We sell fixture components from a catalogue to shops that weld car bodies and other sheet metal.
We need a pneumatic power clamp with one swinging arm, for fixtures and tooling that our customers already own.

1. Volume: 1,500 a year.
2. Air supply: 5 bar, never above 6. Cylinder bore 50 mm, for which customers stock seals and switches. Ports G1/4.
3. Clamping torque at the arm: 270 N m at 5 bar.
4. Holding torque: 1,300 N m with the air off, applied as a force at the outer tooling screw.
5. The arm opens 105 degrees in 1 s and closes in 1 s, carrying 2 kg of tooling. It must always release on 5 bar.
6. The shut arm must not rock. Both ends of travel must be soft, and adjustable from outside.
7. Fixture: four M10 screws on 42 mm along the clamp by 54 mm across it, with two 8 mm H7 dowels midway along, 54 mm apart. The arm's pivot lies 128 mm ahead of the pattern's centre and 5 mm behind the mounting face. The arm points out past that face.
8. Tooling: two M10 screws 42 mm apart, with an 8 mm H7 dowel midway. The dowel is 55.5 mm from the pivot. The tooling face is offset 14.5 mm from the pivot and looks back toward the fixture screws.
9. Our optional sensor box must fit and read the open and shut positions. It is 89 x 36 mm and held by two M8 cross screws 62.5 mm apart.
10. Size with the arm shut: 480 x 190 x 80 mm at most. Mass: 8 kg at most.
11. The clamp stands beside the weld, in any attitude. Spatter must not get into the mechanism while the arm is shut, and no shop will regrease it.

The designer's answer:

**982 newtons have to become 270 newton metres**

At 5 bar a 50 mm piston pushes 1,963 mm² x 0.5 MPa = 982 N. A plain crank would need a lever of 270 / 982 = 275 mm, and the whole clamp may be only 190 mm high. The arm also has to hold 1,300 N m with no air, which a plain crank can't do. So I need leverage that grows toward the shut position and then locks, which is a toggle.

The cylinder lies in line with the head. The rod drives one end of a short link, whose other end turns a 32 mm crank on the arm. With the arm shut, the link stands square to the rod. A stroke of 73 mm swings the arm 105 degrees. Through most of the swing the torque is modest: 982 N x 32 mm = 31 N m at 90 degrees. The opening side has 1,649 mm² and pulls 825 N. Once clear of the lock, that gives at least about 24 N m before friction. Tooling of 2 kg at the outer screw needs 1.5 N m.

At 270 N m the link carries 270 / 0.032 = 8.4 kN, and at 1,300 N m it carries 40.6 kN. Without friction, 982 N makes 8.4 kN at a lean of 6.7 degrees. With friction I estimate 3.6 degrees, when the arm is about 0.1 degrees from shut. Full torque therefore exists only in that last 0.1 degrees, and the tooling must be shimmed to meet the work there. At the outer screw that is only about 0.13 mm. It is the price of the lock, and whether your customers can shim that closely is a question you still have to answer.

The shut link stands 0.4 mm past centre. A load on the arm then pushes the piston onto the front cap with 40.6 kN x 0.4 / 32.15 = 505 N, so the clamp stays shut without air. Going further past centre would make it harder to open. I estimate release at about 3.1 bar, and that needs a test.

**The rod must not feel the link**

The shut link pushes sideways on the rod's end, which overhangs its bush by 200 mm. At 8.4 kN, a 20 mm rod alone would see 8,437 x 200 / 785 mm³ = 2,150 MPa. So a cross shaft at the rod's end carries two rollers, which press on a track in the head.

Each roller is 34 mm across and 11.8 mm wide, and runs on 34 needles of 2 mm directly on the 20 mm shaft. Its static rating is 44 x (1 - 2/22) x 34 x 11 x 2 = 30 kN, against 20.3 kN at the holding torque. The contact pressure on a flat track is then 0.418 x √(20,300 x 210,000 / (11.2 x 17)) = 1,980 MPa, which would dent the unhardened casting. The rollers run instead on a separate 4 mm plate of O1 tool steel, laser cut, hardened and ground. Two countersunk screws hold it between the rollers' paths. The coupling's bronze bush has a wide bore, so it carries only the rod's thrust.

Two links outside the arm would be the usual pair. With the 27 mm arm, 5 mm links and these rollers outside them, the stack is 27 + 10 + 23.6 = 60.6 mm, and the head grows to about 68 mm. One 10 mm link inside a slot in the arm keeps the head at 44 mm and loads its pin in double shear.

Arm and link turn on 18 mm pins in hardened, ground bushes of 100Cr6. The link's bush sees 8,437 / (18 x 9.4) = 50 MPa clamping and 240 MPa holding. The pivot pin then carries √(40.6² + 17²) = 44 kN and bends at about 22,000 x 11.7 / 573 = 450 MPa; 42CrMo4 quenched and tempered at this size yields at 750 MPa. The link's pin has less load on a shorter span.

The arm is 42CrMo4, cut from plate, milled, hardened and ground. Its weakest bar section is at the inner tooling screw, where the counterbore leaves about 910 mm³. Holding, 17 kN acts 42 mm further out and gives 785 MPa. I harden it to about 45 HRC for that, where it yields near 1,300 MPa. The counterbore's edge raises the stress locally, so the body's proof load has to be applied through the arm.

**No rock when shut**

Five ground seats in the toggle each have 0.03 mm of play. I make the link 32.15 mm between centres, 0.15 mm more than the pivot's distance from the rod's axis. That takes up the play and presses the arm's heel on an M8 stop screw. Ground shims under the screw's head, sold in steps of 0.02 mm, set the preload. Another shim, behind the rod's shoulder, sets the 0.4 mm past centre.

**One body for the whole loop**

Cheeks, track, stop boss and mounting block are one investment casting in 42CrMo4, milled where parts meet it. Bolted cheeks would put the 40 kN loop through screws and dowels. The cheeks are 8.4 mm thick at the pivot but only 3.9 mm beside the track, so the casting needs a proof load. The sensor box sits in an open channel at the back. An M6 flag on the coupling stands in a slot in the track plate and ends 0.7 mm below the channel's floor. While no box is fitted, a 10 mm aluminium plate fills the channel and covers the slot. Two M6 screws hold it through the box's own holes in the upper cheek.

The cylinder follows the ISO 15552 pattern for this bore. Four M8 tie rods on a 46.5 mm square screw straight into the block, and a 40 mm spigot centres the front cap. The barrel is extruded 6063 with four lobes that enclose the tie rods. Its 2.5 mm wall sees 0.6 x 50 / (2 x 2.5) = 6 MPa. Both caps are gravity die cast in A356 from one outside shape, then turned and drilled. The rod is C45, ground and hard chromed, and the piston is turned 6061.

At each end a 24 mm sleeve enters a seal for about the last 12 mm. The trapped air leaves past a needle that the user can turn from outside, and a push-in ring stops it from being screwed right out.

**Covering an opening that the arm sweeps through**

The arm leaves through the nose, so a fixed cover can't close it. I hang a folded steel guard on the nose. The back of the opening arm lifts it, and a bowed leaf spring shuts it in any attitude. The heads of the tooling screws are sunk in the arm's back so that they don't catch.

This costs two things. The hinge's tube crosses the arm's way, so there is little opening to be had beyond 105 degrees. The leaf also works hard: with long tooling I estimate that each cycle uses 0.96 of its fatigue limit. It needs a life test.

**Putting it together**

Stop screw and track plate go into the body first. Arm, link, coupling, shaft and rollers are joined on the bench, where two bronze caps keep the rollers on. They slide in from the nose as one unit, and the pivot pin follows.

Then come the front cap and the rod, which is screwed into the coupling and locked by a set screw through a hole in the cheek. I set the flag's depth from the channel's floor, press a steel plug into the hole and screw the blanking plate into the channel. I measure the shoulder at dead centre, choose the shim, and add piston, barrel, rear cap and tie rods. The guard comes last, on a tube clamped by one M5 screw. Taking off the four dome nuts opens the cylinder for new seals. As drawn, the clamp has no cables or hoses of its own; the fixture's 5/2 valve feeds the two ports.

**The needs, one by one**

- Supply, bore and ports: met, with 6 bar allowed for, a 50 mm bore and G1/4. The piston carries a magnet for your customers' switches, but the barrel has no groove for them: a bracket that grips its lobes has to be chosen and tried.
- 270 N m at 5 bar: to be tested, and available only in the last 0.1 degrees, which you have yet to agree to.
- 1,300 N m without air: pins and rollers hold on paper, and so does the arm away from its notches; the notches and the body are to be proof loaded.
- Opening angle: met, 105 degrees. An open arm stays up only while air holds it. If the air fails, it can fall on a hand, so the front port needs a pilot-operated check valve with a manual vent; that adds a pilot line and some height. Keeping the arm up without air is therefore missed as drawn: a valve that is low enough has to be chosen, and its pilot line led from the rear port's supply.
- 1 s each way with 2 kg: to be tested; the mean piston speed is 73 mm/s.
- Release on 5 bar: to be tested, expected at about 3.1 bar.
- No rock: to be tested once the shims are set.
- Soft, adjustable ends: a needle at each end; the effect is to be tested.
- Fixture and tooling: met at the given sizes. The fixture holes lie on 42 x 54 mm, with the pivot 167 - 39 = 128 mm ahead and 37 - 32 = 5 mm behind the face. The arm's screws are 42 mm apart, its dowel is 55.5 mm from the pivot and its face is offset 14.5 mm.
- Sensor box: it fits; reading the flag is to be tested with the box. The seat is 89.5 x 36.6 mm, which suits a box with corners rounded to 3 mm. The M8 cross screws come down to 5 - 4 = 1 mm above the channel's floor, and a 16 mm flag resting on the rod would stand 1.8 mm proud and meet them. The flag is therefore 12 mm long and set 0.7 mm below the floor, which leaves 1 + 0.7 = 1.7 mm under the screws. Thread locker holds it there.
- Size: met as drawn, 436 x 172 x 72 mm shut. The check valve may stand at most 190 - 118.5 - 31 = 40 mm above its port's seat, or the clamp grows too high.
- Mass: about 7 kg by estimate, under the 8 kg allowed; to be weighed.
- Spatter: missed as drawn. The guard covers the nose, the plug closes the 13 mm access hole in the cheek, which would let spatter in to the rollers, and the blanking plate or the sensor box covers the flag's slot. But the 12 mm gap between the guard's foot and the arm's back and the gap at the stop screw stay open. A sheet steel lip must close each gap; the lips have to be worked out round the swinging arm and its heel.
- Any attitude and grease for life: to be tested in a weld cell. With the nose down, I estimate that the spring beats the guard's weight by only about a sixth.
- Volume: castings, an extrusion and bar work suit 1,500 a year.

The model that follows doesn't yet have the check valve or the two spatter lips. Both hold up the release: the valve guards hands, and without the lips the clamp falls short of what you asked for.

design.py (build123d, millimetres) builds the pieces and their assembly, and ends with product, the parts list, where each made piece names the folder of its shop programs. Its other words: bodies: what moves as one, the first standing still; joins: how the copies of a body hold; joints: a tree, each at 0 in the pose drawn; flexible: thin and springy; stops: copies that meet at the end of a range; loops: pins that close a linkage; followers: pushed along until they touch; springs: their two ends; order: each copy with the way it comes from, and how far; show: about six seconds of the product at work; stands: false if it is held, hung or bolted down; mounted: what a wall, door or bench holds; yearly: how many are made in a year; spec: the ratings, loads, sizes and flows of such a product; drives: what moves each axis; tools: tool points with their payload. Part 1 of 2:

FILE: design.py
"""Pneumatic toggle power clamp, 50 mm bore, with one central arm; drawn closed, lying on its side."""
import functools
from math import acos, asin, atan2, cos, degrees, hypot, pi, radians, sin, sqrt, tan

from build123d import *


# ---- Fits, on the diameter, and the lead-in chamfers of pins and bushes
PRESS, RUN, FIT = 0.03, 0.04, 0.03  # FIT: the ground seats that carry the toggle's load
BUSH_EDGE, PIN_EDGE, SPIGOT_EDGE = 0.3, 0.5, 0.8
BUSH_CLOSE = 0.02  # a hardened bush's bore is ground this much over size, and closes to size as it is pressed in

# ---- Mounting block. The body's origin is the middle of its cylinder face.
BLOCK_L, BLOCK_W, BLOCK_H, BLOCK_EDGE = 72, 74, 72, 0.5
AXIS_Z = BLOCK_H / 2
FLANGE_L, RECESS_W, HUB_D, CAST_R = 12, 33, 54, 0.6
MOUNT_X, MOUNT_PITCH, MOUNT_ACROSS, MOUNT_MOUTH = -39, 42, 54, 16  # fixture face: four M10, two dowels 8 H7
MOUNT_D, DOWEL_D, DOWEL_MOUTH = 10, 8, 9.5
MOUNT_DEPTH, MOUNT_DRILL, DOWEL_DEPTH, DOWEL_DRILL = 18, 21, 12, 14
TIE_PITCH, TIE_D = 46.5, 8  # ISO 15552 pattern, 50 mm bore
TIE_IN, TIE_TAP, TIE_DRILL = 8, 10, 12  # depths in the block
SPIGOT_D, SPIGOT_L, SPIGOT_PLAY = 40, 10, 0.2  # ISO 15552 spigot, 40 d11
CORE_D, CORE_END, ROD_WAY_D = 38, -62, 32  # cored way for rod and coupling

# ---- Head
HEAD_T, NECK_W, NOSE_X, EDGE_R = 44, 66, -215.5, 1.5
FLARE_L, FLARE_R = 11, 12
PIVOT_X, PIVOT_Y, PIVOT_D = -167, -32, 18
PIVOT_MOUTH = 20  # the upper cheek's chamfer clears the radius under the pin's head
CHEEK_R, CHEEK_SLOPE = 19, 17.5
CREST_Y, CREST_X, CREST_FOOT = 39.5, -185, -177
EAR_X, EAR_Y, EAR_R, EAR_IN, EAR_TOP, EAR_RAMP = -221.5, 31, 8.5, 20.5, 24, (-216, -207)
PAD_TIP, PAD_SPAN, PAD_H = (-208, -36), (-11, 12), 2
ACCESS_X, ACCESS_D, ACCESS_MOUTH, ACCESS_PLUG_L = -156, 13, 15, 3.5
SENSOR_XS, SENSOR_Y, SENSOR_D, SENSOR_MOUTH = (-157.5, -95), 26, 8.5, 15
CHANNEL_X, CHANNEL_W, CHANNEL_R = (-163.5, -74), 36.6, 3  # seat of an optional sensor box, which reads the flag through the floor
BLANK_GAP, BLANK_T, BLANK_SCREW_D, BLANK_SCREW_L, BLANK_TAP, BLANK_DRILL = 0.2, 10, 6, 16, 14.5, 17  # the plate that fills the channel while it has no box
BLANK_MOUTH = 8.2  # clears the screw's cone, which reaches through the thin cheek
SLOT_W, SLOT_END, SLOT_R = 27.2, -139, 6.5
TRACK_H, TRACK_PLAY, TRACK_END, TRACK_END_R = 36.2, 0.2, -103, 8.5  # roller track: a tunnel in the nose, open to the back behind it
TRACK_RELIEF, MOUTH_EDGE = 1.2, 1  # round grooves in the tunnel's loaded corners, and the lead-in at the nose
BRIDGE_Y, BRIDGE_END, BRIDGE_GAP = 30, -167, 28.4  # back wall of the nose
TAIL_ROOM = (-210.5, 24.5)  # room for the guard's tail

# ---- Stop: measured from the pivot, along and across the screw's axis
STOP_ANGLE, HEEL_FACE, STOP_ACROSS = 30, 14.5, 24.5
STOP_D, STOP_L, STOP_HEAD, SHIM_T, SHIMS = 8, 16, 5.3, 1.2, 4
BOSS_FACE, BOSS_OUT, BOSS_W = HEEL_FACE + STOP_HEAD + SHIMS * SHIM_T, 33, 18
STOP_TAP, STOP_DRILL = 14, 17

# ---- Arm, about its pivot
ARM_T, ARM_FACE, ARM_L, ARM_TIP, ARM_ROOT, ARM_NECK = 27, 14.5, 86.5, 19, 22.5, 17
HEEL_Y, HEEL_X, HEEL_OUT, HEEL_R = 23.5, 19, 28, 1
ARM_DOWEL, ARM_PITCH, ARM_HOLE_D = 55.5, 21, 10.5  # tooling face: two M10 screws, one dowel 8 H7
ARM_SINK_D, ARM_GRIPS = 16.5, (10.5, 8.5)  # counterbores sink ISO 4762 M10 heads under the back, on which the guard rides
CRANK, EYE_R = 32, 13
HUB_R, SADDLE_R = HEEL_FACE, 18
SLEEVE_D, SLEEVE_L = 20, 25  # the arm's hardened bush; the room at its ends holds grease
LINK_SLOT_R, LINK_SLOT_ANGLE = 40, 60  # slot for the link, left by a side cutter along the link's lowest lean
PIN_HEAD_D, PIN_HEAD_T, PIN_FLAT, PIN_FLAT_ANGLE = 35, 3, 14, 7
PIVOT_CAP_D, PIVOT_CAP_T, CAP_SCREW_D, CAP_SCREW_L, PIN_TAP, PIN_DRILL = 22, 4, 6, 12, 9.5, 12
HEAD_EDGE, CAP_HOLE = 0.8, 6.6
PIN_L = HEAD_T + 0.2  # the cap clamps on the pin, not on the cheeks

# ---- Toggle
LINK_L = 32.15  # 0.15 more than pivot to axis: it takes up the play of its five seats and presses the heel on the stop
LINK_R, LINK_T, TONGUE_T, SIDE_PLAY = 13, 10, 3, 0.1
OVER_CENTRE, STROKE = 0.4, 73
LINK_PIN_D, LINK_BUSH_D = 18, 20  # the link turns on this pin in a hardened bush
LINK_PIN_END_D, LINK_PIN_NECK, LINK_PIN_SUNK = 16, (15.4, 1.2), 0.2  # only this end is pressed in, up to its shoulder
SHAFT_D, SHAFT_BORE, COUPLING_BUSH_D = 20, 8, 23
ROLLER_D, ROLLER_T, NEEDLE_D, NEEDLES = 34, 11.8, 2, 34  # 30 kN static each, ISO 76: 1.5 times its share of the holding load
SHAFT_CAP_D, SHAFT_CAP_T, SHAFT_CAP_PLUG = 27, 0.9, 6  # keeps roller and needles on the shaft
COUPLING_D, COUPLING_L, TONGUE_L, LOCK_AT, LOCK_D, LOCK_L = 28, 52, 17.5, 45.5, 4, 6
FLAG_D, FLAG_L, FLAG_SUNK, FLAG_SLOT = 6, 12, 0.7, 8  # set below the channel's floor, clear of the sensor box and its screws
SOCKET_D, SOCKET_L, SOCKET_TAP, SOCKET_DRILL = 16.5, 10, 29, 31.3
PLATE_T, PLATE_X, PLATE_LEAD, PLATE_GAP = 4, -209, (2.6, 1.5), 0.5  # the hard plate that the rollers press on
PLATE_SCREW_XS, PLATE_SCREW_D, PLATE_SCREW_L, PLATE_HOLE = (-188, -173), 4, 12, 4.5
FORK_DEPTH, FORK_W = COUPLING_D / 2 + 1, TONGUE_T + 4 * SIDE_PLAY
ROLLER_Z = LINK_T / 2 + SIDE_PLAY
SHAFT_L = 2 * (ROLLER_Z + ROLLER_T + SIDE_PLAY)
RACE_D = SHAFT_D + 2 * NEEDLE_D
FLANK_Y, LEDGE_Y = ROLLER_D / 2, -ROLLER_D / 2 - TRACK_PLAY
SEAT_Y = FLANK_Y + PLATE_T
SHAFT_X = PIVOT_X - CRANK - OVER_CENTRE
FLAG_X = SHAFT_X + LOCK_AT
# Shut, each pin lies against its loaded side; link and stop together push the pivot LOAD_LEAN off the link's direction
SEATED, LOAD_LEAN = FIT / 2, 35

# ---- Guard, about its hinge
GUARD_T, GUARD_BEND_R, GUARD_W, GUARD_H, GUARD_L = 1.5, 1, 40, 11.5, 84
GUARD_EDGE = NOSE_X - EAR_X
GUARD_BACK = GUARD_EDGE - GUARD_H
GUARD_FOLD = GUARD_BACK + GUARD_T + GUARD_BEND_R
HINGE_D, HINGE_L, HINGE_HOLE = 5, 55, 5.1
TUBE_D, TUBE_HOLE, TUBE_L = 7, 7.1, EAR_IN + EAR_TOP + 0.5  # the screw clamps this tube to the upper ear; it floats in the lower
SHOE_PIN_AT, SHOE_PIN_D, SHOE_W, SHOE_T = (1.4, -78), 5, 36, 1.5
SHOE_START, SHOE_SLOPE, SHOE_BEND_R, RIVET_Y, RIVET_D = -7, 8, 3, -13, 3  # the shoe behind its eye
WEB_END, TAIL_AT, TAIL_R = -6.5, (-4.5, 5.5), 4.8
TAIL_PIN_AT, TAIL_PIN_D = (-3.5, 5.6), 4  # close to the hinge, for a short stroke of the spring; its dead centre lies 23 degrees beyond the guard's stop
TAIL_REACH, TAIL_ANGLE = hypot(*TAIL_AT), degrees(atan2(*TAIL_AT[::-1]))
GUARD_OPEN = round(TAIL_ANGLE - degrees(acos((TAIL_ROOM[0] - EAR_X - TAIL_R) / TAIL_REACH)))
BOW_T, BOW_W, BOW_R, BOW_RISE, BOW_TURN = 0.4, 27.5, 18, 45, 90
BOW_EYE_R, BOW_FREE, CURL = 2.1, 16, 270  # it shuts the guard against its weight, however the clamp is mounted

# ---- Cylinder. A cap's origin is the middle of the face that meets the barrel, z outward, ports toward +y.
BORE, BARREL_L, BARREL_D, LOBE_D, LOBE_TAPER, TIE_HOLE = 50, 128, 55, 12.5, 12, 8.5
CAP_W, CAP_R, CAP_L, CAP_CORNER, CAP_PLATE, CAP_DRAFT = 65, 7, 37, 24, 8, 1
RIB_W, RIB_SLOT, CAP_HUB_D = 22, 14, 43
CAP_RIM, CAP_RIM_SLOPE, CAP_SEAM = 2, 25, 0.5  # the rim steps in at the die's parting
TIE_THREAD, TIE_EDGE = 15, 0.6
TIE_OUT = 8  # inside the dome nut
PLUG_D, PLUG_L, PLUG_GROOVE = 49.9, 9, (46.8, -6, -3.3)  # for an O-ring 46 x 2
CHAMBER_D, CHAMBER_FRONT, CHAMBER_REAR = 28, 20, 31
CUSHION_GROOVE = (32, -7, 0)  # for a cushion seal 24 x 32 x 7
BUSH_D, BUSH_L, BUSH_PRESS, ROD_HOLE = 24, 16, 0.05, 20.6
WIPER_GROOVE, WIPER_LIP_D = (28, 38, 45), 26  # for a rod seal 20 x 28 x 7
PORT_AT, PORT_D, PORT_CORE, PORT_DEPTH, PORT_SEAT_D, PORT_SEAT = (-5.5, 13.5), 13.157, 11.8, 12, 22, 31  # G1/4 port, ISO 1179-1
VALVE_AT, VALVE_D, VALVE_EDGE, VALVE_THREAD, VALVE_STEPS = (12, 12), 6.6, 0.7, 5, (23, 16, 12)  # cushion needle's bore
KEEPER_D, KEEPER_BORE, KEEPER_T, KEEPER_SEAT = 10, 5, 0.8, 30.8  # a push-in ring keeps the needle in
BYPASS_D, BYPASS_Y, BYPASS_END = 2.5, 14, 3
NEEDLE_TOP, NEEDLE_HEAD, NEEDLE_GROOVE, NEEDLE_SLOT = 29.5, (6.5, 5.4), (4.2, -4.4, -2.2), (1, 1.2)
NEEDLE_RELIEF, NEEDLE_THREAD_END, NEEDLE_STEM, NEEDLE_TIP = (3.8, 1.8), -12.5, (3, -16.5), (1.2, -19.5)
BARREL_LEAD = (0.5, 2)  # lead-in for the seals, radial and axial

# ---- Rod and piston
ROD_D, ROD_THREAD, ROD_THREAD_L, ROD_NECK_D = 20, 16, 16.5, 13.6  # M16 x 1.5
ROD_SEAT_D, ROD_NUT_D, ROD_NUT_L = 14, 12, 22
ROD_SHIM, WASHER = (21, 15, 1), (20, 13, 2)  # outside, bore, thickness
ROD_FLATS, ROD_FLATS_L = 9, 5  # behind the nut: a spanner turns the rod from the open barrel's end
ROD_LEAD, ROD_RELIEF, THREAD_EDGE, CHROME = (0.6, 2), (9.4, 3), 1.2, 0.015
ROD_GROUND_D = ROD_D - RUN - 2 * CHROME
PISTON_D, PISTON_L, PISTON_BOSS = 49.4, BARREL_L - 2 * PLUG_L - STROKE, (36, 1)
SEAL_GROOVE, SEAL_ATS, SEAL_L = 40, (3.5, 28.5), 5
GUIDE_GROOVE, GUIDE_AT, GUIDE_L = 47, 11, 8
MAGNET_GROOVE, MAGNET_AT, MAGNET_L = 43, 21.5, 4.5
PISTON_RING_SEAT = (17.2, 2.6)  # for an O-ring 14 x 2
CUSHION_D, CUSHION_L, CUSHION_LEAD = 24, 17, (1.2, 4)
ROD_X = SHAFT_X + COUPLING_L
PISTON_X = CAP_L + PLUG_L
ROD_L = PISTON_X - CUSHION_L - ROD_SHIM[2] - ROD_X
STACK_L = ROD_SHIM[2] + PISTON_L + 2 * CUSHION_L
ROD_TIP, ROD_SEAT_END, ROD_END = -SOCKET_L - ROD_THREAD_L, ROD_L + STACK_L - ROD_RELIEF[1] - 0.5, ROD_L + STACK_L + ROD_NUT_L
REAR_X = CAP_L + BARREL_L
TIE_L = TIE_IN + REAR_X + CAP_CORNER + TIE_OUT

UP = (Align.CENTER, Align.CENTER, Align.MIN)
DOWN = (Align.CENTER, Align.CENTER, Align.MAX)
TIE_SPOTS = [(a * TIE_PITCH / 2, b * TIE_PITCH / 2) for a, b in ((1, 1), (-1, 1), (-1, -1), (1, -1))]
MOUNT_SPOTS = [(MOUNT_X + a * MOUNT_PITCH / 2, b * MOUNT_ACROSS / 2) for a, b in ((1, 1), (-1, 1), (-1, -1), (1, -1))]
DOWEL_SPOTS = [(MOUNT_X, b * MOUNT_ACROSS / 2) for b in (1, -1)]


def turned_by(point, angle, about=(0, 0)):
    """A point of a frame that stands at `about` and is turned by `angle`."""
    c, s = cos(radians(angle)), sin(radians(angle))
    return about[0] + point[0] * c - point[1] * s, about[1] + point[0] * s + point[1] * c


def on_stop(along, across, about=(PIVOT_X, PIVOT_Y)):
    return turned_by((along, -across), STOP_ANGLE, about)


def corners(sketch, *points):
    return [v for v in sketch.vertices() if any(hypot(v.X - x, v.Y - y) < 0.01 for x, y in points)]


def revolved(*profile):
    """A solid of revolution about z, from (radius, z) corners."""
    with BuildPart(mode=Mode.PRIVATE) as part:
        with BuildSketch(Plane.XZ):
            Polygon(*profile, align=None)
        revolve(axis=Axis.Z)
    return part.part


def tapped(d, core, depth, drilled, mouth=None, angle=90):
    """The room of a blind tapped hole, from z = 0 down: countersink, thread, tap drill and its point."""
    mouth = mouth or d + 0.6
    sunk = (mouth - d) / 2 / tan(radians(angle / 2))
    return revolved((0, 0), (mouth / 2, 0), (d / 2, -sunk), (d / 2, -depth), (core / 2, -depth), (core / 2, -drilled), (0, -drilled - core / 2 / tan(radians(70))))


def ring(outside, bore, length, edge=0.0):
    with BuildPart(mode=Mode.PRIVATE) as part:
        Cylinder(outside / 2, length, align=UP)
        if bore:
            Hole(bore / 2)
        if edge:
            chamfer(part.edges().filter_by(GeomType.CIRCLE), edge)
    return part.part


# ======================================================================== Body
def head_plan():
    slope = -CHEEK_SLOPE
    touch = turned_by((0, -CHEEK_R), slope, (PIVOT_X, PIVOT_Y))
    nose = (NOSE_X, touch[1] + (touch[0] - NOSE_X) * tan(radians(CHEEK_SLOPE)))
    side, flare = NECK_W / 2, -BLOCK_L - FLARE_L
    root = (PIVOT_X + sqrt(CHEEK_R**2 - (side + PIVOT_Y) ** 2), -side)
    with BuildSketch(mode=Mode.PRIVATE) as plan:
        with BuildLine():
            Polyline((flare, side), (CREST_FOOT, side), (CREST_X, CREST_Y), (NOSE_X, CREST_Y), nose, touch)
            RadiusArc(touch, root, -CHEEK_R)
            Line(root, (flare, -side))
            for s in (1, -1):
                TangentArc((flare, s * side), (-BLOCK_L, s * (BLOCK_W / 2 - 1)), tangent=(1, 0))
            Line((-BLOCK_L, BLOCK_W / 2 - 1), (-BLOCK_L, 1 - BLOCK_W / 2))
        make_face()
        fillet(corners(plan, nose, (CREST_FOOT, side), (CREST_X, CREST_Y)), 5)
        fillet(corners(plan, root), 9)
    return plan.sketch


@functools.cache
def head_skin():
    """The outside of the head as it is cast: cheeks, neck, ears, the pivot pin's pad and the stop boss."""
    top, flare = HEAD_T / 2, -BLOCK_L - FLARE_L
    rise = top + FLARE_R - sqrt(FLARE_R**2 - FLARE_L**2)
    with BuildPart(mode=Mode.PRIVATE) as head:
        extrude(head_plan(), BLOCK_H / 2, both=True)
        with BuildSketch(Plane.XZ):
            with BuildLine():
                Polyline((flare, top), (EAR_X, top), (EAR_X, -top), (flare, -top))
                for s in (1, -1):
                    TangentArc((flare, s * top), (-BLOCK_L, s * rise), tangent=(1, 0))
                Line((-BLOCK_L, rise), (-BLOCK_L, -rise))
            make_face()
        extrude(amount=BLOCK_W, both=True, mode=Mode.INTERSECT)
        rim = [e for e in head.edges() if abs(e.center().Z) > top - 0.1 and NOSE_X + 0.01 < e.center().X < -BLOCK_L - 0.1 and abs(e.center().Y) > 1]
        fillet(rim, EDGE_R)
        # Ears for the guard's hinge, on ramps
        with BuildPart(mode=Mode.PRIVATE) as ear:
            with BuildSketch(Plane.XY.offset(EAR_IN)):
                with Locations((EAR_X, EAR_Y)):
                    Circle(EAR_R)
                    Rectangle(EAR_RAMP[1] - EAR_X, 2 * EAR_R, align=(Align.MIN, Align.CENTER))
            extrude(amount=EAR_TOP - EAR_IN)
            with BuildSketch(Plane.XZ):
                Polygon((EAR_RAMP[0], EAR_TOP), (EAR_RAMP[1], top), (EAR_RAMP[1], EAR_TOP), align=None)
            extrude(amount=BLOCK_W, both=True, mode=Mode.SUBTRACT)
            fillet([e for e in ear.edges() if e.center().Z > top + 0.1 and abs(e.center().X - EAR_RAMP[0]) > 0.1 and abs((e @ 0 - e @ 1).Z) < 2.5], 0.8)
        add([ear.part, ear.part.mirror(Plane.XY)])
        # Wedge pad that keeps the pivot pin from turning
        far, near = (turned_by((-PIN_FLAT - 0.2, y), PIN_FLAT_ANGLE, (PIVOT_X, PIVOT_Y)) for y in PAD_SPAN[::-1])
        with BuildPart(mode=Mode.PRIVATE) as pad:
            with BuildSketch(Plane.XY.offset(top - 1)):
                Polygon(PAD_TIP, near, far, align=None)
            extrude(amount=PAD_H + 1)
            split(bisect_by=Plane(Face(Wire.make_polygon([(*PAD_TIP, top), (*near, top + PAD_H), (*far, top + PAD_H)]))), keep=Keep.BOTTOM)
        add(pad.part)
        # Sloping boss of the stop screw
        with BuildSketch():
            Polygon(on_stop(BOSS_FACE, 14), on_stop(BOSS_FACE, BOSS_OUT), on_stop(BOSS_FACE + 36, BOSS_OUT), align=None)
        extrude(amount=BOSS_W / 2, both=True)
        fillet([e for e in head.edges(Select.NEW) if abs(e.center().Y + NECK_W / 2) < 0.01 and e.center().X > on_stop(BOSS_FACE, 14)[0] + 10], EDGE_R)
    return head.part


def block(stock=0.0):
    """The mounting block; its cylinder end is four lugs on a round hub."""
    with BuildPart(mode=Mode.PRIVATE) as part:
        with Locations((-BLOCK_L, 0, 0)):
            Box(BLOCK_L + stock, BLOCK_W + 2 * stock, BLOCK_H + 2 * stock, align=(Align.MIN, Align.CENTER, Align.CENTER))
        if not stock:
            chamfer(part.edges().filter_by(Axis.X), BLOCK_EDGE)
        with BuildSketch(Plane.YZ, mode=Mode.PRIVATE) as recess:
            Rectangle(RECESS_W, 2 * BLOCK_H)
            Rectangle(2 * BLOCK_W, RECESS_W)
            Circle(HUB_D / 2, mode=Mode.SUBTRACT)
            fillet([v for v in recess.vertices() if hypot(v.X, v.Y) < HUB_D], 2)
        with BuildPart(mode=Mode.SUBTRACT) as room:
            extrude(recess.sketch, FLANGE_L, both=True)
            fillet(room.edges().group_by(Axis.X)[0], CAST_R)
    return part.part


def nose_room(stock=0.0):
    """What opens toward the nose: the track's tunnel, the arm's slot, their lead-ins, and room for the guard's tail and its spring."""
    front, half, lead = EAR_X - 20, TRACK_H / 2, MOUTH_EDGE + 1
    with BuildPart(mode=Mode.PRIVATE) as room:
        with BuildSketch(Plane.YZ.offset(front)):
            with Locations(((LEDGE_Y + SEAT_Y) / 2, 0)):
                Rectangle(SEAT_Y - LEDGE_Y - 2 * stock, TRACK_H - 2 * stock)
            with Locations(*[(SEAT_Y, s * (half - TRACK_RELIEF)) for s in (1, -1)]):
                Circle(TRACK_RELIEF)
        extrude(amount=CHANNEL_X[0] + CHANNEL_R + 1 - front)
        with BuildSketch(Plane.XZ.offset(-LEDGE_Y - stock)) as slot:
            with Locations((front, 0)):
                Rectangle(SLOT_END - stock - front, SLOT_W - 2 * stock, align=(Align.MIN, Align.CENTER))
            fillet(slot.vertices().group_by(Axis.X)[-1], SLOT_R - stock)
        extrude(amount=40)
        for low, high, wall in ((LEDGE_Y - MOUTH_EDGE, FLANK_Y + MOUTH_EDGE, half), (-BLOCK_W, 0, SLOT_W / 2)):
            with BuildSketch(Plane.YZ.offset(NOSE_X)) as mouth:
                with Locations((low, 0)):
                    Rectangle(high - low, 2 * (wall + MOUTH_EDGE), align=(Align.MIN, Align.CENTER))
            extrude(amount=lead, taper=45)
            extrude(mouth.sketch, front - NOSE_X)
        # The far corner of the first notch stays square: it seats the guard's spring
        for corner, width, along in (((BRIDGE_END, BRIDGE_Y), BRIDGE_GAP, Axis.X), (TAIL_ROOM, 2 * EAR_IN, GeomType.LINE)):
            with BuildPart() as notch:
                with Locations(corner):
                    Box(corner[0] - front, 30, width, align=(Align.MAX, Align.MIN, Align.CENTER))
                fillet([e for e in notch.edges().filter_by(along) if e.center().X > front + 1 and e.center().Y < corner[1] + 29], CAST_R)
    return room.part


def back_room(stock=0.0):
    """What opens toward the back: the sensor box's channel, the rear of the track, and the flag's slot."""
    with BuildPart(mode=Mode.PRIVATE) as room:
        with BuildSketch(Plane.XZ.offset(-SEAT_Y)):
            with Locations((sum(CHANNEL_X) / 2, 0)):
                RectangleRounded(CHANNEL_X[1] - CHANNEL_X[0], CHANNEL_W, CHANNEL_R)
        extrude(amount=-BLOCK_W)
        fillet(room.edges().group_by(Axis.Y)[0], CAST_R)
        with BuildSketch(Plane.XZ.offset(-LEDGE_Y - stock)) as track:
            with Locations((CHANNEL_X[0], 0)):
                Rectangle(TRACK_END - stock - CHANNEL_X[0], TRACK_H - 2 * stock, align=(Align.MIN, Align.CENTER))
            fillet(track.vertices().group_by(Axis.X)[-1], TRACK_END_R - stock)
            fillet(track.vertices().group_by(Axis.X)[0], CHANNEL_R)
        extrude(amount=LEDGE_Y - BRIDGE_Y)
        with BuildSketch(Plane.XZ.offset(-SEAT_Y)):
            add(flag_way())
        extrude(amount=SEAT_Y)
    return room.part


def flag_way():
    with BuildSketch(mode=Mode.PRIVATE) as way:
        with Locations((FLAG_X + STROKE / 2, 0)):
            SlotCenterToCenter(STROKE + 2, FLAG_SLOT)
    return way.sketch


def rod_way():
    """The cored way from the cylinder face to the track."""
    step, end = (CORE_D - ROD_WAY_D) / 2, TRACK_END - TRACK_END_R
    way = revolved((0, 5), (CORE_D / 2, 5), (CORE_D / 2, CORE_END), (ROD_WAY_D / 2, CORE_END - 2 * step), (ROD_WAY_D / 2, end), (0, end))
    return way.rotate(Axis.Y, 90)


STOP_SEAT = Plane((*on_stop(BOSS_FACE, STOP_ACROSS), 0), x_dir=(0, 0, 1), z_dir=(*turned_by((-1, 0), STOP_ANGLE), 0))


def make_body():
    top = HEAD_T / 2
    with BuildPart() as body:
        add([head_skin(), block()])
        for room in (nose_room(), back_room(), rod_way()):
            add(room, mode=Mode.SUBTRACT)
        # Cylinder face
        with Locations(Plane.YZ):
            CounterSinkHole(SPIGOT_D / 2, SPIGOT_D / 2 + PIN_EDGE, SPIGOT_L + 1, 90)
            with Locations(*TIE_SPOTS):
                add(tapped(TIE_D, 6.8, TIE_TAP, TIE_DRILL), mode=Mode.SUBTRACT)
        # Fixture face
        with Locations(Plane.XZ.offset(BLOCK_W / 2)):
            with Locations(*MOUNT_SPOTS):
                add(tapped(MOUNT_D, 8.5, MOUNT_DEPTH, MOUNT_DRILL, MOUNT_MOUTH, 60), mode=Mode.SUBTRACT)
            with Locations(*DOWEL_SPOTS):
                add(tapped(DOWEL_D, 7.8, DOWEL_DEPTH, DOWEL_DRILL, DOWEL_MOUTH), mode=Mode.SUBTRACT)
        # Both cheeks: pivot bore and the sensor box's screw holes
        for s in (1, -1):
            with Locations(Location((PIVOT_X, PIVOT_Y, s * top), (90 - s * 90, 0, 0))):
                CounterSinkHole(PIVOT_D / 2, PIVOT_MOUTH / 2 if s > 0 else PIVOT_D / 2 + PIN_EDGE, top, 90)
            with Locations(*[Location((x, SENSOR_Y, s * top), (90 - s * 90, 0, 0)) for x in SENSOR_XS]):
                CounterSinkHole(SENSOR_D / 2, SENSOR_MOUTH / 2, top - CHANNEL_W / 2 + 1, 90)
        # The track plate's screws, tapped through the bridge
        with Locations(*[Location((x, BRIDGE_Y, 0), (-90, 0, 0)) for x in PLATE_SCREW_XS]):
            Cylinder(PLATE_SCREW_D / 2, BRIDGE_Y - SEAT_Y, align=DOWN, mode=Mode.SUBTRACT)
        # Way in to the coupling's set screw
        with Locations((ACCESS_X, 0, top)):
            CounterSinkHole(ACCESS_D / 2, ACCESS_MOUTH / 2, top, 90)
        # Guard's hinge: the screw's head in the upper ear, the tube through the lower
        with Locations((EAR_X, EAR_Y, EAR_TOP)):
            CounterSinkHole(HINGE_HOLE / 2, 2.24 * HINGE_D / 2, EAR_TOP, 90)
        with Locations(Location((EAR_X, EAR_Y, -EAR_TOP), (180, 0, 0))):
            CounterSinkHole(TUBE_HOLE / 2, TUBE_HOLE / 2 + BUSH_EDGE, EAR_TOP, 90)
        with Locations(STOP_SEAT):
            add(tapped(STOP_D, 6.8, STOP_TAP, STOP_DRILL), mode=Mode.SUBTRACT)
    return body.part


def plate_plan():
    with BuildSketch(mode=Mode.PRIVATE) as plan:
        with Locations((PLATE_X, 0)):
            Rectangle(TRACK_END - PLATE_GAP - PLATE_X, TRACK_H - 2 * PLATE_GAP, align=(Align.MIN, Align.CENTER))
        fillet(plan.vertices().group_by(Axis.X)[-1], TRACK_END_R)
        add(flag_way(), mode=Mode.SUBTRACT)
    return plan.sketch


def make_track_plate():
    """From its back; the rollers run on its top, on each side of the screws and of the flag's slot."""
    run, drop = PLATE_LEAD
    with BuildPart() as plate:
        extrude(plate_plan(), PLATE_T)
        with BuildSketch(Plane.XZ):
            Polygon((PLATE_X, PLATE_T), (PLATE_X, PLATE_T - drop), (PLATE_X + run, PLATE_T), align=None)
        extrude(amount=TRACK_H, both=True, mode=Mode.SUBTRACT)
        with Locations(*[(x, 0, PLATE_T) for x in PLATE_SCREW_XS]):
            CounterSinkHole(PLATE_HOLE / 2, 2.24 * PLATE_SCREW_D / 2, counter_sink_angle=90)
    return plate.part


def make_access_plug():
    """From the cheek's face; its cone stops it short of the rollers' way."""
    r, mouth = (ACCESS_D + PRESS) / 2, ACCESS_MOUTH / 2
    return revolved((0, 0), (mouth, 0), (r, r - mouth), (r, BUSH_EDGE - ACCESS_PLUG_L), (r - BUSH_EDGE, -ACCESS_PLUG_L), (0, -ACCESS_PLUG_L))


def make_blanking_plate():
    """From its underside at z = 0, outward along -z; its screws come through the upper cheek."""
    length, width = CHANNEL_X[1] - CHANNEL_X[0] - 2 * BLANK_GAP, CHANNEL_W - 2 * BLANK_GAP
    with BuildPart() as blank:
        with BuildSketch():
            with Locations((sum(CHANNEL_X) / 2, 0)):
                RectangleRounded(length, width, CHANNEL_R)
        extrude(amount=-BLANK_T)
        chamfer(blank.edges().group_by(Axis.Z)[-1], PIN_EDGE)
        with Locations(*[Location((x, width / 2, SEAT_Y + BLANK_GAP - SENSOR_Y), (-90, 0, 0)) for x in SENSOR_XS]):
            add(tapped(BLANK_SCREW_D, 5, BLANK_TAP, BLANK_DRILL, BLANK_MOUTH), mode=Mode.SUBTRACT)
    return blank.part


# ======================================================================== Arm and pivot
def arm_plan():
    eye, back = (-CRANK, 0), -ARM_FACE - ARM_ROOT
    a, b = EYE_R + SADDLE_R, HUB_R + SADDLE_R
    along = (a * a - b * b + CRANK**2) / (2 * CRANK)
    saddle = (along - CRANK, sqrt(a * a - along**2))
    on_eye, on_hub = (-CRANK + along * EYE_R / a, saddle[1] * EYE_R / a), (saddle[0] * HUB_R / b, saddle[1] * HUB_R / b)
    heel, heel_root = on_stop(HEEL_FACE, HEEL_OUT, (0, 0)), on_stop(HUB_R, 0, (0, 0))
    notch = (back, -sqrt(EYE_R**2 - (back + CRANK) ** 2))
    with BuildSketch(mode=Mode.PRIVATE) as plan:
        with BuildLine():
            Polyline(notch, (back, -ARM_NECK), (-ARM_FACE - ARM_TIP, -ARM_L), (-ARM_FACE, -ARM_L), (-ARM_FACE, -HEEL_Y), (HEEL_X, -HEEL_Y), heel, heel_root)
            RadiusArc(heel_root, on_hub, -HUB_R)
            RadiusArc(on_hub, on_eye, SADDLE_R)
            ThreePointArc(on_eye, (eye[0] - EYE_R, 0), notch)
        make_face()
        fillet(corners(plan, notch), 4.2)
        fillet(corners(plan, (-ARM_FACE, -HEEL_Y)), HEEL_R)
    return plan.sketch


LINK_SLOT_PATH = [turned_by((along, LINK_SLOT_R - LINK_R - 0.5), LINK_SLOT_ANGLE, (-CRANK, 0)) for along in (60, 0)]
ARM_SCREWS = [(-ARM_DOWEL + s * ARM_PITCH, grip) for s, grip in zip((1, -1), ARM_GRIPS)]


def make_arm():
    with BuildPart() as arm:
        extrude(arm_plan(), ARM_T / 2, both=True)
        with BuildSketch():
            SlotArc(Edge.make_line(*LINK_SLOT_PATH), 2 * LINK_SLOT_R)
        extrude(amount=ROLLER_Z, both=True, mode=Mode.SUBTRACT)
        for x, z, d, depth in ((0, ARM_T / 2, SLEEVE_D, ARM_T), (-CRANK, ARM_T / 2, LINK_PIN_D, ARM_T / 2), (-CRANK, -ROLLER_Z, LINK_PIN_END_D, ARM_T / 2)):
            with Locations((x, 0, z)):
                CounterSinkHole(d / 2, d / 2 + BUSH_EDGE, depth, 90)
        with Locations(Location((-ARM_FACE, -ARM_DOWEL, 0), (0, 90, 0))):
            Cylinder(DOWEL_D / 2, ARM_ROOT, align=DOWN, mode=Mode.SUBTRACT)
        for y, grip in ARM_SCREWS:
            with Locations(Location((-ARM_FACE - ARM_ROOT, y, 0), (0, -90, 0))):
                CounterBoreHole(ARM_HOLE_D / 2, ARM_SINK_D / 2, ARM_ROOT - grip, ARM_ROOT)
    return arm.part


def make_pivot_sleeve():
    return ring(SLEEVE_D + PRESS, PIVOT_D + BUSH_CLOSE, SLEEVE_L, BUSH_EDGE)


def make_pivot_pin():
    with BuildPart() as pin:
        Cylinder(PIN_HEAD_D / 2, PIN_HEAD_T, align=UP)
        chamfer(pin.edges().sort_by(Axis.Z)[-1], HEAD_EDGE)
        Cylinder((PIVOT_D - FIT) / 2, PIN_L, align=DOWN)
        chamfer(pin.edges().filter_by(GeomType.CIRCLE).sort_by(Axis.Z)[0], HEAD_EDGE)
        fillet([e for e in pin.edges().filter_by(GeomType.CIRCLE) if abs(e.center().Z) < 0.01 and e.radius < PIVOT_D / 2], HEAD_EDGE)
        split(bisect_by=Plane.YZ.offset(-PIN_FLAT))
        with Locations(Location((0, 0, -PIN_L), (180, 0, 0))):
            add(tapped(CAP_SCREW_D, 5, PIN_TAP, PIN_DRILL), mode=Mode.SUBTRACT)
    return pin.part


def make_pivot_cap():
    with BuildPart() as cap:
        Cylinder(PIVOT_CAP_D / 2, PIVOT_CAP_T, align=UP)
        chamfer(cap.edges().sort_by(Axis.Z)[-1], HEAD_EDGE)
        with Locations((0, 0, PIVOT_CAP_T)):
            CounterSinkHole(CAP_HOLE / 2, 2.24 * CAP_SCREW_D / 2, counter_sink_angle=90)
    return cap.part


# ======================================================================== Toggle
def link_plan():
    with BuildSketch(mode=Mode.PRIVATE) as plan:
        with Locations((LINK_L / 2, 0)):
            SlotCenterToCenter(LINK_L, 2 * LINK_R)
    return plan.sketch


LINK_HOLES = [((0, 0), SHAFT_D), ((LINK_L, 0), LINK_BUSH_D)]


def make_link():
    """From the cross shaft's axis; that end is forked for the coupling's tongue."""
    with BuildPart() as link:
        extrude(link_plan(), LINK_T / 2, both=True)
        for side in (Rot(0, 0, 0), Rot(180, 0, 0)):
            for at, d in LINK_HOLES:
                with Locations(side * Pos(*at, LINK_T / 2)):
                    CounterSinkHole(d / 2, d / 2 + BUSH_EDGE, counter_sink_angle=90)
        Box(2 * FORK_DEPTH, 4 * LINK_R, FORK_W, mode=Mode.SUBTRACT)
    return link.part


def make_link_bush():
    return ring(LINK_BUSH_D + PRESS, LINK_PIN_D + BUSH_CLOSE, LINK_T, BUSH_EDGE)


def make_coupling_bush():
    """It carries only the rod's thrust, and its wide bore leaves the side load to the rollers."""
    return ring(COUPLING_BUSH_D + PRESS, SHAFT_D + RUN, TONGUE_T, BUSH_EDGE)


LINK_PIN_TOP, LINK_PIN_TIP = ARM_T / 2 + ROLLER_Z - LINK_PIN_SUNK, ROLLER_Z + LINK_PIN_SUNK - ARM_T / 2


def make_link_pin():
    """From its shoulder: the journal slips through the arm's upper eye and the link's bush, and the end is pressed into the lower eye."""
    r, end, (neck, neck_l) = (LINK_PIN_D - FIT) / 2, (LINK_PIN_END_D + PRESS) / 2, LINK_PIN_NECK
    with BuildPart() as pin:
        add(revolved((0, LINK_PIN_TOP), (r - PIN_EDGE, LINK_PIN_TOP), (r, LINK_PIN_TOP - PIN_EDGE), (r, BUSH_EDGE), (r - BUSH_EDGE, 0), (neck / 2, 0), (neck / 2, -neck_l), (end, -neck_l),
                     (end, LINK_PIN_TIP + PIN_EDGE), (end - PIN_EDGE, LINK_PIN_TIP), (0, LINK_PIN_TIP)))
    return pin.part


def make_cross_shaft():
    """A slip fit in the link, so that its races reach their places unmarked."""
    return ring(SHAFT_D - FIT, SHAFT_BORE, SHAFT_L, BUSH_EDGE)


def make_shaft_cap():
    """From the face that is pressed home on the cross shaft's end."""
    with BuildPart() as cap:
        Cylinder(SHAFT_CAP_D / 2, SHAFT_CAP_T, align=UP)
        chamfer(cap.edges().sort_by(Axis.Z)[-1], BUSH_EDGE)
        Cylinder((SHAFT_BORE + PRESS) / 2, SHAFT_CAP_PLUG, align=DOWN)
        chamfer(cap.edges().filter_by(GeomType.CIRCLE).sort_by(Axis.Z)[0], PIN_EDGE)
    return cap.part


def make_roller():
    return ring(ROLLER_D, RACE_D, ROLLER_T, BUSH_EDGE)


def make_coupling():
    """Along x, from the cross shaft's axis."""
    r = COUPLING_D / 2
    with BuildPart() as coupling:
        with Locations(Plane.YZ.offset(-r)):
            Cylinder(r, COUPLING_L + r, align=UP)
        chamfer(coupling.edges().filter_by(GeomType.CIRCLE).sort_by(Axis.X)[-1], SPIGOT_EDGE)
        for s in (1, -1):
            with Locations((TONGUE_L, 0, s * (TONGUE_T / 2 + r / 2))):
                Box(COUPLING_L, COUPLING_D, r, align=(Align.MAX, Align.CENTER, Align.CENTER), mode=Mode.SUBTRACT)
        with BuildSketch():
            Rectangle(2 * r, 4 * r, align=(Align.MAX, Align.CENTER))
            Circle(r, mode=Mode.SUBTRACT)
        extrude(amount=r, both=True, mode=Mode.SUBTRACT)
        with Locations((0, 0, TONGUE_T / 2)):
            CounterSinkHole(COUPLING_BUSH_D / 2, COUPLING_BUSH_D / 2 + BUSH_EDGE, counter_sink_angle=90)
        with Locations(Plane.YZ.offset(COUPLING_L)):
            add(tapped(ROD_THREAD, 14.5, SOCKET_TAP, SOCKET_DRILL), mode=Mode.SUBTRACT)
            CounterSinkHole(SOCKET_D / 2, SOCKET_D / 2 + PIN_EDGE, SOCKET_L, 90)
        for d, turn in ((LOCK_D, 0), (FLAG_D, -90)):
            with Locations(Location((LOCK_AT, 0, 0), (turn, 0, 0))):
                Cylinder(d / 2, r, align=UP, mode=Mode.SUBTRACT)
    return coupling.part


# ======================================================================== Guard
GUARD_HOLES = [((0, 0), TUBE_HOLE), (SHOE_PIN_AT, SHOE_PIN_D - PRESS), (TAIL_PIN_AT, TAIL_PIN_D - PRESS)]
GUARD_CORNER_R = 2.5


def guard_flange():
    """One flange beyond its bend, seen along the hinge. Its tail reaches behind the web, and stops the lifted guard on the body."""
    lean = degrees(acos((GUARD_EDGE - TAIL_R) / TAIL_REACH))
    on_hinge, on_tail = ([turned_by((r, 0), TAIL_ANGLE + s * lean, centre) for s in (1, -1)] for r, centre in ((GUARD_EDGE, (0, 0)), (TAIL_R, TAIL_AT)))
    notch = (GUARD_FOLD, -sqrt(GUARD_EDGE**2 - GUARD_FOLD**2))
    with BuildSketch(mode=Mode.PRIVATE) as flange:
        with BuildLine():
            Polyline(notch, (GUARD_FOLD, -GUARD_L), (GUARD_EDGE, -GUARD_L), (GUARD_EDGE, 0))
            RadiusArc((GUARD_EDGE, 0), on_hinge[1], -GUARD_EDGE)
            Line(on_hinge[1], on_tail[1])
            RadiusArc(on_tail[1], on_tail[0], -TAIL_R)
            Line(on_tail[0], on_hinge[0])
            RadiusArc(on_hinge[0], notch, -GUARD_EDGE)
        make_face()
        fillet(corners(flange, (GUARD_EDGE, -GUARD_L)), GUARD_CORNER_R)
    return flange.sketch


def make_guard():
    with BuildPart() as guard:
        with BuildSketch(Plane.XZ.offset(-WEB_END)):
            for inset, mode in ((0, Mode.ADD), (GUARD_T, Mode.SUBTRACT)):
                with Locations((GUARD_BACK + inset, 0)):
                    RectangleRounded(4 * GUARD_H, GUARD_W - 2 * inset, GUARD_BEND_R + GUARD_T - inset, align=(Align.MIN, Align.CENTER), mode=mode)
        extrude(amount=GUARD_L + WEB_END)
        split(bisect_by=Plane.YZ.offset(GUARD_FOLD), keep=Keep.BOTTOM)
        with BuildSketch(Plane.XY.offset(GUARD_W / 2 - GUARD_T), Plane.XY.offset(-GUARD_W / 2)):
            add(guard_flange())
        extrude(amount=GUARD_T, dir=(0, 0, 1))
        for at, d in GUARD_HOLES:
            with Locations(at):
                Hole(d / 2)
        with Locations(Plane.YZ * Pos(RIVET_Y, 0)):
            Hole(RIVET_D / 2 + 0.05)
    return guard.part


def make_hinge_tube():
    with BuildPart() as tube:
        Cylinder(TUBE_D / 2, TUBE_L, align=UP)
        chamfer(tube.edges().sort_by(Axis.Z)[-1], BUSH_EDGE)
        Hole(HINGE_HOLE / 2)
    return tube.part


def eyed_strip(start, heading, pin, bend_r, turn, eye_r):
    """The two straight legs of a strip that runs from start, bends left, and curls to the right round a pin."""
    x, y = turned_by((pin[0] - start[0], pin[1] - start[1]), -heading)
    t = radians(turn)
    second = (y - bend_r * (1 - cos(t)) + eye_r * cos(t)) / sin(t)
    return x - bend_r * sin(t) - second * cos(t) - eye_r * sin(t), bend_r, turn, second, eye_r


def strip_side(path, thickness):
    """Such a strip seen on its edge, starting along x."""
    first, bend_r, turn, second, eye_r = path
    with BuildSketch(mode=Mode.PRIVATE) as side:
        with BuildLine():
            leg = Line((0, 0), (first, 0))
            bend = JernArc(leg @ 1, leg % 1, bend_r, turn)
            leg = PolarLine(bend @ 1, second, turn)
            JernArc(leg @ 1, leg % 1, eye_r, -CURL)
        trace(line_width=thickness)
    return side.sketch


SHOE_TAIL = (GUARD_BACK + GUARD_T + SHOE_T / 2, SHOE_START)
SHOE_PATH = eyed_strip(SHOE_TAIL, -90, SHOE_PIN_AT, SHOE_BEND_R, SHOE_SLOPE, (SHOE_PIN_D + 0.1 + SHOE_T) / 2)
BOW_TIP = turned_by((0, -BOW_T / 2), 180 - BOW_RISE, (BRIDGE_END - BOW_T * sin(radians(BOW_RISE)), BRIDGE_Y))
TAIL_PIN = (EAR_X + TAIL_PIN_AT[0], EAR_Y + TAIL_PIN_AT[1])
BOW_PATH = eyed_strip(BOW_TIP, 180 - BOW_RISE, TAIL_PIN, BOW_R, BOW_TURN, BOW_EYE_R + BOW_T / 2)


def make_guard_shoe():
    """The arm's back lifts the guard by this eye, and then its tip slides up the slope."""
    with BuildPart() as shoe:
        extrude(strip_side(SHOE_PATH, SHOE_T), SHOE_W / 2, both=True)
        with Locations(Plane.XZ * Pos(SHOE_START - RIVET_Y, 0)):
            Hole(RIVET_D / 2 + 0.05)
    return shoe.part


def make_guard_spring():
    """A bowed leaf that thrusts from a notch in the body against the guard's tail."""
    with BuildPart() as spring:
        extrude(strip_side(BOW_PATH, BOW_T), BOW_W / 2, both=True)
    return spring.part


# ======================================================================== Cylinder
def barrel_section(bore=BORE):
    with BuildSketch(mode=Mode.PRIVATE) as section:
        Circle(BARREL_D / 2)
        reach = TIE_PITCH / sqrt(2)
        touch = turned_by((0, LOBE_D / 2), -LOBE_TAPER, (reach, 0))
        foot = (reach / 2, touch[1] + (touch[0] - reach / 2) * tan(radians(LOBE_TAPER)))
        with PolarLocations(0, 4, 45):
            Polygon(foot, (foot[0], -foot[1]), (touch[0], -touch[1]), touch, align=None)
        with Locations(*TIE_SPOTS):
            Circle(LOBE_D / 2)
        fillet([v for v in section.vertices() if abs(hypot(v.X, v.Y) - BARREL_D / 2) < 0.01 and min(abs(v.X), abs(v.Y)) > 1], 1)
        Circle(bore / 2, mode=Mode.SUBTRACT)
        with Locations(*TIE_SPOTS):
            Circle(TIE_HOLE / 2, mode=Mode.SUBTRACT)
    return section.sketch


def make_barrel():
    with BuildPart() as barrel:
        extrude(barrel_section(), BARREL_L)
        with Locations((0, 0, 0), Location((0, 0, BARREL_L), (180, 0, 0))):
            Cone(BORE / 2 + BARREL_LEAD[0], BORE / 2, BARREL_LEAD[1], align=UP, mode=Mode.SUBTRACT)
    return barrel.part


def cap_pockets(z, slots):
    """The slots between the ribs, or the four corner recesses, at height z; they widen outward by the draft."""
    with BuildSketch(Plane.XY.offset(z), mode=Mode.PRIVATE) as pockets:
        grow = (z - (CAP_PLATE + CAP_L) / 2) * tan(radians(CAP_DRAFT))
        if slots:
            with PolarLocations(0, 3, 180, 270):
                Rectangle(CAP_W, RIB_SLOT + 2 * grow, align=(Align.MIN, Align.CENTER))
        else:
            with PolarLocations(0, 4):
                with Locations((RIB_W / 2 - grow, RIB_W / 2 - grow)):
                    Rectangle(CAP_W / 2, CAP_W / 2, align=(Align.MIN, Align.MIN))
        Circle(CAP_HUB_D / 2 - grow, mode=Mode.SUBTRACT)
        fillet([v for v in pockets.vertices() if hypot(v.X, v.Y) < CAP_HUB_D / 2 + 1], 2)
    return pockets.sketch


@functools.cache
def cap_skin(inner=0.0, outer=0.0):
    """The outside that both caps share: a square plate, a hub, and ribs round the tie rods' recesses; inner and outer add stock to its ends."""
    with BuildPart(mode=Mode.PRIVATE) as cap:
        with BuildSketch(Plane.XY.offset(CAP_RIM)):
            RectangleRounded(CAP_W, CAP_W, CAP_R)
        extrude(amount=CAP_L + outer - CAP_RIM, taper=CAP_DRAFT)
        for z, slots in ((CAP_PLATE, True), (CAP_CORNER, False)):
            for face in cap_pockets(z, slots).faces():
                with BuildPart(mode=Mode.SUBTRACT) as pocket:
                    extrude(face, CAP_L, dir=(0, 0, 1), taper=-CAP_DRAFT)
                    fillet(pocket.edges().group_by(Axis.Z)[0], 1.5)
        sides = [f for f in cap.faces() if f.bounding_box().min.Z < CAP_RIM + 0.01 < f.center().Z]
        mouths = [e for f in sides for e in f.edges() if e.bounding_box().min.Z > CAP_PLATE - 0.01 and e.center().Z < CAP_L - 0.01]
        fillet(mouths, 0.8)
        with BuildSketch(Plane.XY.offset(CAP_RIM)):
            RectangleRounded(CAP_W - 2 * CAP_SEAM, CAP_W - 2 * CAP_SEAM, CAP_R - CAP_SEAM)
        extrude(amount=CAP_RIM + inner, dir=(0, 0, -1), taper=CAP_RIM_SLOPE)
    return cap.part


def groove(d, z0, z1, other):
    """A ring-shaped room between diameters d and other."""
    return revolved((d / 2, z0), (d / 2, z1), (other / 2, z1), (other / 2, z0))


def cap_common(chamber):
    """A cap with its plug for the barrel, cushion chamber, port, needle bore and tie rod holes."""
    with BuildPart(mode=Mode.PRIVATE) as cap:
        add(cap_skin())
        add(revolved((0, 0), (PLUG_D / 2, 0), (PLUG_D / 2, SPIGOT_EDGE - PLUG_L), (PLUG_D / 2 - SPIGOT_EDGE, -PLUG_L), (0, -PLUG_L)))
        add(groove(*PLUG_GROOVE, BORE + 1), mode=Mode.SUBTRACT)
        add(revolved((0, -PLUG_L), (CHAMBER_D / 2 + PIN_EDGE, -PLUG_L), (CHAMBER_D / 2, PIN_EDGE - PLUG_L), (CHAMBER_D / 2, chamber), (0, chamber)), mode=Mode.SUBTRACT)
        add(groove(*CUSHION_GROOVE, CHAMBER_D - 1), mode=Mode.SUBTRACT)
        with Locations(*TIE_SPOTS):
            Hole(TIE_HOLE / 2)
        out, inner = CAP_W / 2, PORT_SEAT - PORT_DEPTH
        with Locations(Location((PORT_AT[0], 0, PORT_AT[1]), (-90, 0, 0))):
            add(revolved((0, out), (PORT_SEAT_D / 2, out), (PORT_SEAT_D / 2, PORT_SEAT), (PORT_D / 2, PORT_SEAT), (PORT_D / 2, inner), (PORT_CORE / 2, inner), (PORT_CORE / 2, 0), (0, 0)), mode=Mode.SUBTRACT)
        seal, thread, seat = VALVE_STEPS
        with Locations(Location((VALVE_AT[0], 0, VALVE_AT[1]), (-90, 0, 0))):
            add(revolved((0, out), (KEEPER_D / 2, out), (KEEPER_D / 2, KEEPER_SEAT), (VALVE_D / 2 + VALVE_EDGE, KEEPER_SEAT), (VALVE_D / 2, KEEPER_SEAT - VALVE_EDGE), (VALVE_D / 2, seal),
                         (VALVE_THREAD / 2, seal), (VALVE_THREAD / 2, thread), (2.1, thread), (2.1, seat), (BYPASS_D / 2, seat - 0.3), (BYPASS_D / 2, BYPASS_END), (0, BYPASS_END)), mode=Mode.SUBTRACT)
        with Locations((VALVE_AT[0], BYPASS_Y, -PLUG_L)):
            Cylinder(BYPASS_D / 2, PLUG_L + VALVE_AT[1], align=UP, mode=Mode.SUBTRACT)
    return cap.part


def make_front_cap():
    end = CAP_L + SPIGOT_L
    with BuildPart() as cap:
        add(cap_common(CHAMBER_FRONT))
        r = (SPIGOT_D - SPIGOT_PLAY) / 2
        add(revolved((0, CAP_L), (r, CAP_L), (r, end - SPIGOT_EDGE), (r - SPIGOT_EDGE, end), (0, end)))
        seat = CHAMBER_FRONT + BUSH_L
        add(revolved((0, CHAMBER_FRONT), (BUSH_D / 2 + PIN_EDGE, CHAMBER_FRONT), (BUSH_D / 2, CHAMBER_FRONT + PIN_EDGE), (BUSH_D / 2, seat), (ROD_HOLE / 2, seat),
                     (ROD_HOLE / 2, WIPER_GROOVE[1]), (WIPER_LIP_D / 2, WIPER_GROOVE[1]), (WIPER_LIP_D / 2, end - PIN_EDGE), (WIPER_LIP_D / 2 + PIN_EDGE, end), (0, end)), mode=Mode.SUBTRACT)
        add(groove(*WIPER_GROOVE, ROD_HOLE), mode=Mode.SUBTRACT)
    return cap.part


def make_rear_cap():
    with BuildPart() as cap:
        add(cap_common(CHAMBER_REAR))
    return cap.part


def make_cushion_needle():
    """From the top of its head downward."""
    (head, head_l), (neck, neck_l), (stem, stem_end), (tip, tip_end) = NEEDLE_HEAD, NEEDLE_RELIEF, NEEDLE_STEM, NEEDLE_TIP
    r = VALVE_THREAD / 2
    with BuildPart() as needle:
        add(revolved((0, 0), (head / 2, 0), (head / 2, -head_l), (neck / 2, -head_l), (neck / 2, -head_l - neck_l), (r, -head_l - neck_l), (r, NEEDLE_THREAD_END + PIN_EDGE), (r - PIN_EDGE, NEEDLE_THREAD_END),
                     (stem / 2, NEEDLE_THREAD_END), (stem / 2, stem_end), (tip / 2, tip_end), (0, tip_end)))
        add(groove(*NEEDLE_GROOVE, head + 1), mode=Mode.SUBTRACT)
        Box(2 * head, *NEEDLE_SLOT, align=DOWN, mode=Mode.SUBTRACT)
    return needle.part


def make_tie_rod():
    return ring(TIE_D, 0, TIE_L, TIE_EDGE)

def make_piston_rod():
    """Along z, from the shoulder that meets the coupling."""
    r, thread, neck, seat, relief, nut = (d / 2 for d in (ROD_GROUND_D, ROD_THREAD, ROD_NECK_D, ROD_SEAT_D - RUN, ROD_RELIEF[0], ROD_NUT_D))
    back, (lead, lead_l) = ROD_SEAT_END + ROD_RELIEF[1], ROD_LEAD
    with BuildPart() as rod:
        add(revolved((0, ROD_TIP), (thread - THREAD_EDGE, ROD_TIP), (thread, ROD_TIP + THREAD_EDGE), (thread, -SOCKET_L), (neck, -SOCKET_L), (neck, 0), (r - lead, 0), (r, lead_l),
                     (r, ROD_L), (seat, ROD_L), (seat, ROD_SEAT_END - lead_l), (seat - lead, ROD_SEAT_END), (relief, ROD_SEAT_END), (relief, back),
                     (nut, back), (nut, ROD_END - THREAD_EDGE), (nut - THREAD_EDGE, ROD_END), (0, ROD_END)))
        with Locations(*[(s * (ROD_FLATS + ROD_D) / 2, 0, ROD_END) for s in (1, -1)]):
            Box(ROD_D, ROD_D, ROD_FLATS_L, align=DOWN, mode=Mode.SUBTRACT)
    return rod.part


PISTON_GROOVES = [(SEAL_GROOVE, SEAL_ATS[0], SEAL_L), (GUIDE_GROOVE, GUIDE_AT, GUIDE_L), (MAGNET_GROOVE, MAGNET_AT, MAGNET_L), (SEAL_GROOVE, SEAL_ATS[1], SEAL_L)]


def make_piston():
    boss, step = PISTON_BOSS
    with BuildPart() as piston:
        with Locations((0, 0, step)):
            Cylinder(PISTON_D / 2, PISTON_L - 2 * step, align=UP)
        chamfer(piston.edges().filter_by(GeomType.CIRCLE), PIN_EDGE)
        Cylinder(boss / 2, PISTON_L, align=UP)
        for d, z, length in PISTON_GROOVES:
            add(groove(d, z, z + length, BORE), mode=Mode.SUBTRACT)
        with Locations((0, 0, PISTON_L)):
            CounterBoreHole(ROD_SEAT_D / 2, PISTON_RING_SEAT[0] / 2, PISTON_RING_SEAT[1])
    return piston.part


def make_cushion_sleeve():
    r = CUSHION_D / 2
    with BuildPart() as sleeve:
        add(revolved((0, 0), (r, 0), (r, CUSHION_L - CUSHION_LEAD[1]), (r - CUSHION_LEAD[0], CUSHION_L), (0, CUSHION_L)))
        with Locations(Rot(180, 0, 0)):
            CounterSinkHole(ROD_SEAT_D / 2, ROD_SEAT_D / 2 + PIN_EDGE, counter_sink_angle=90)
    return sleeve.part


# ======================================================================== Bought parts
def hexagon(flats, height):
    with BuildPart(mode=Mode.PRIVATE) as part:
        with BuildSketch():
            RegularPolygon(flats / 2, 6, major_radius=False)
        extrude(amount=height)
        r, c = flats / 2, flats * 0.065
        add(revolved((0, 0), (r, 0), (r + 1.3 * c, c), (r + 1.3 * c, height - c), (r, height), (0, height)), mode=Mode.INTERSECT)
    return part.part


def socket_screw(d, length, key, depth, head=0.0):
    """ISO 10642 with a head, ISO 4026 without."""
    with BuildPart() as screw:
        top = [(head / 2, 0), (d / 2, (d - head) / 2)] if head else [(d / 2, 0)]
        add(revolved((0, 0), *top, (d / 2, d / 10 - length), (d * 0.4, -length), (0, -length)))
        with BuildSketch():
            RegularPolygon(key / 2, 6, major_radius=False)
        extrude(amount=-depth, mode=Mode.SUBTRACT)
    return screw.part


def make_stop_screw():
    with BuildPart() as screw:
        add(hexagon(13, STOP_HEAD))
        add(revolved((0, 0), (STOP_D / 2, 0), (STOP_D / 2, 0.6 - STOP_L), (STOP_D / 2 - 0.6, -STOP_L), (0, -STOP_L)))
    return screw.part


def make_dome_nut():
    with BuildPart() as nut:
        add(hexagon(13, 6.4))
        Cylinder(6.15, 9.85, align=UP)
        with Locations((0, 0, 9.85)):
            Sphere(6.15)
        Cylinder(TIE_D / 2, 9.6, align=UP, mode=Mode.SUBTRACT)
    return nut.part


def lock_nut(d, flats, metal, height):
    """ISO 7040, with its nylon insert."""
    with BuildPart() as nut:
        add(hexagon(flats, metal))
        Cylinder(0.47 * flats, height, align=UP)
        Hole(d / 2)
    return nut.part


def dowel(d, length):
    return ring(d, 0, length, d / 10)


def o_ring(bore, cord):
    with BuildPart() as part:
        Torus((bore + cord) / 2, cord / 2)
    return part.part


def make_rivet():
    grip, r = GUARD_T + SHOE_T, RIVET_D / 2
    head = [(2.63, 0), (2.1, 0.95), (1.1, 1.6), (0, 1.8)]
    return revolved(*head[::-1], (r, 0), (r, -grip), *[(x, -grip - z) for x, z in head])


def make_needle_set():
    pitch = SHAFT_D + NEEDLE_D - FIT / 2
    with BuildPart() as needles:
        with BuildSketch():
            with PolarLocations(pitch / 2, NEEDLES):
                Circle(NEEDLE_D / 2)
            add(Circle(pitch / 2 + 0.3, mode=Mode.PRIVATE) - Circle(pitch / 2 - 0.5, mode=Mode.PRIVATE))
        extrude(amount=ROLLER_T)
    return needles.part


def lip_seal(static, sliding, length):
    """A U-section seal with its open side at z = 0, between the diameter of its groove and the one that slides."""
    a, b = static / 2, sliding / 2
    w = b - a
    at = lambda k, z: (a + k * w, z * length)
    return revolved(at(0, 1), at(0.88, 1), at(0.92, 0.55), at(1.12, 0.12), at(1, 0), at(0.78, 0), at(0.58, 0.5), at(0.42, 0.5), at(0.24, 0), at(0, 0))


def make_guide_ring():
    with BuildPart() as guide:
        add(ring(BORE - RUN, GUIDE_GROOVE, GUIDE_L - 0.2))
        Box(BORE, 1.5, 2 * GUIDE_L, align=(Align.MIN, Align.CENTER, Align.CENTER), mode=Mode.SUBTRACT)
    return guide.part


PIN_AT, ARM_AT = (turned_by((0, -k * SEATED), -LOAD_LEAN, (PIVOT_X, PIVOT_Y)) for k in (1, 2))
ARM_TURN = degrees(asin((ARM_AT[1] + LINK_L - 3 * SEATED) / CRANK))
EYE_AT, SHAFT_AT = turned_by((-CRANK, 0), ARM_TURN, ARM_AT), (SHAFT_X, SEATED)
LINK_TURN = degrees(atan2(-LINK_L, OVER_CENTRE))

if __name__ == "__main__":
    axis = Pos(0, 0, AXIS_Z)
    rearward = lambda x, y=0, z=0: axis * Pos(x, y, z) * Rot(0, 90, 0)
    forward = lambda x: axis * Pos(x, 0, 0) * Rot(0, -90, 0)
    pivot, eye, shaft, slide, hinge = (axis * Pos(*p) for p in (PIN_AT, EYE_AT, SHAFT_AT, (SHAFT_X, 0), (EAR_X, EAR_Y)))
    arm, link = axis * Pos(*ARM_AT) * Rot(0, 0, ARM_TURN), shaft * Pos(0, SEATED) * Rot(0, 0, LINK_TURN)
    plate = axis * Pos(0, SEAT_Y) * Rot(90, 0, 0)
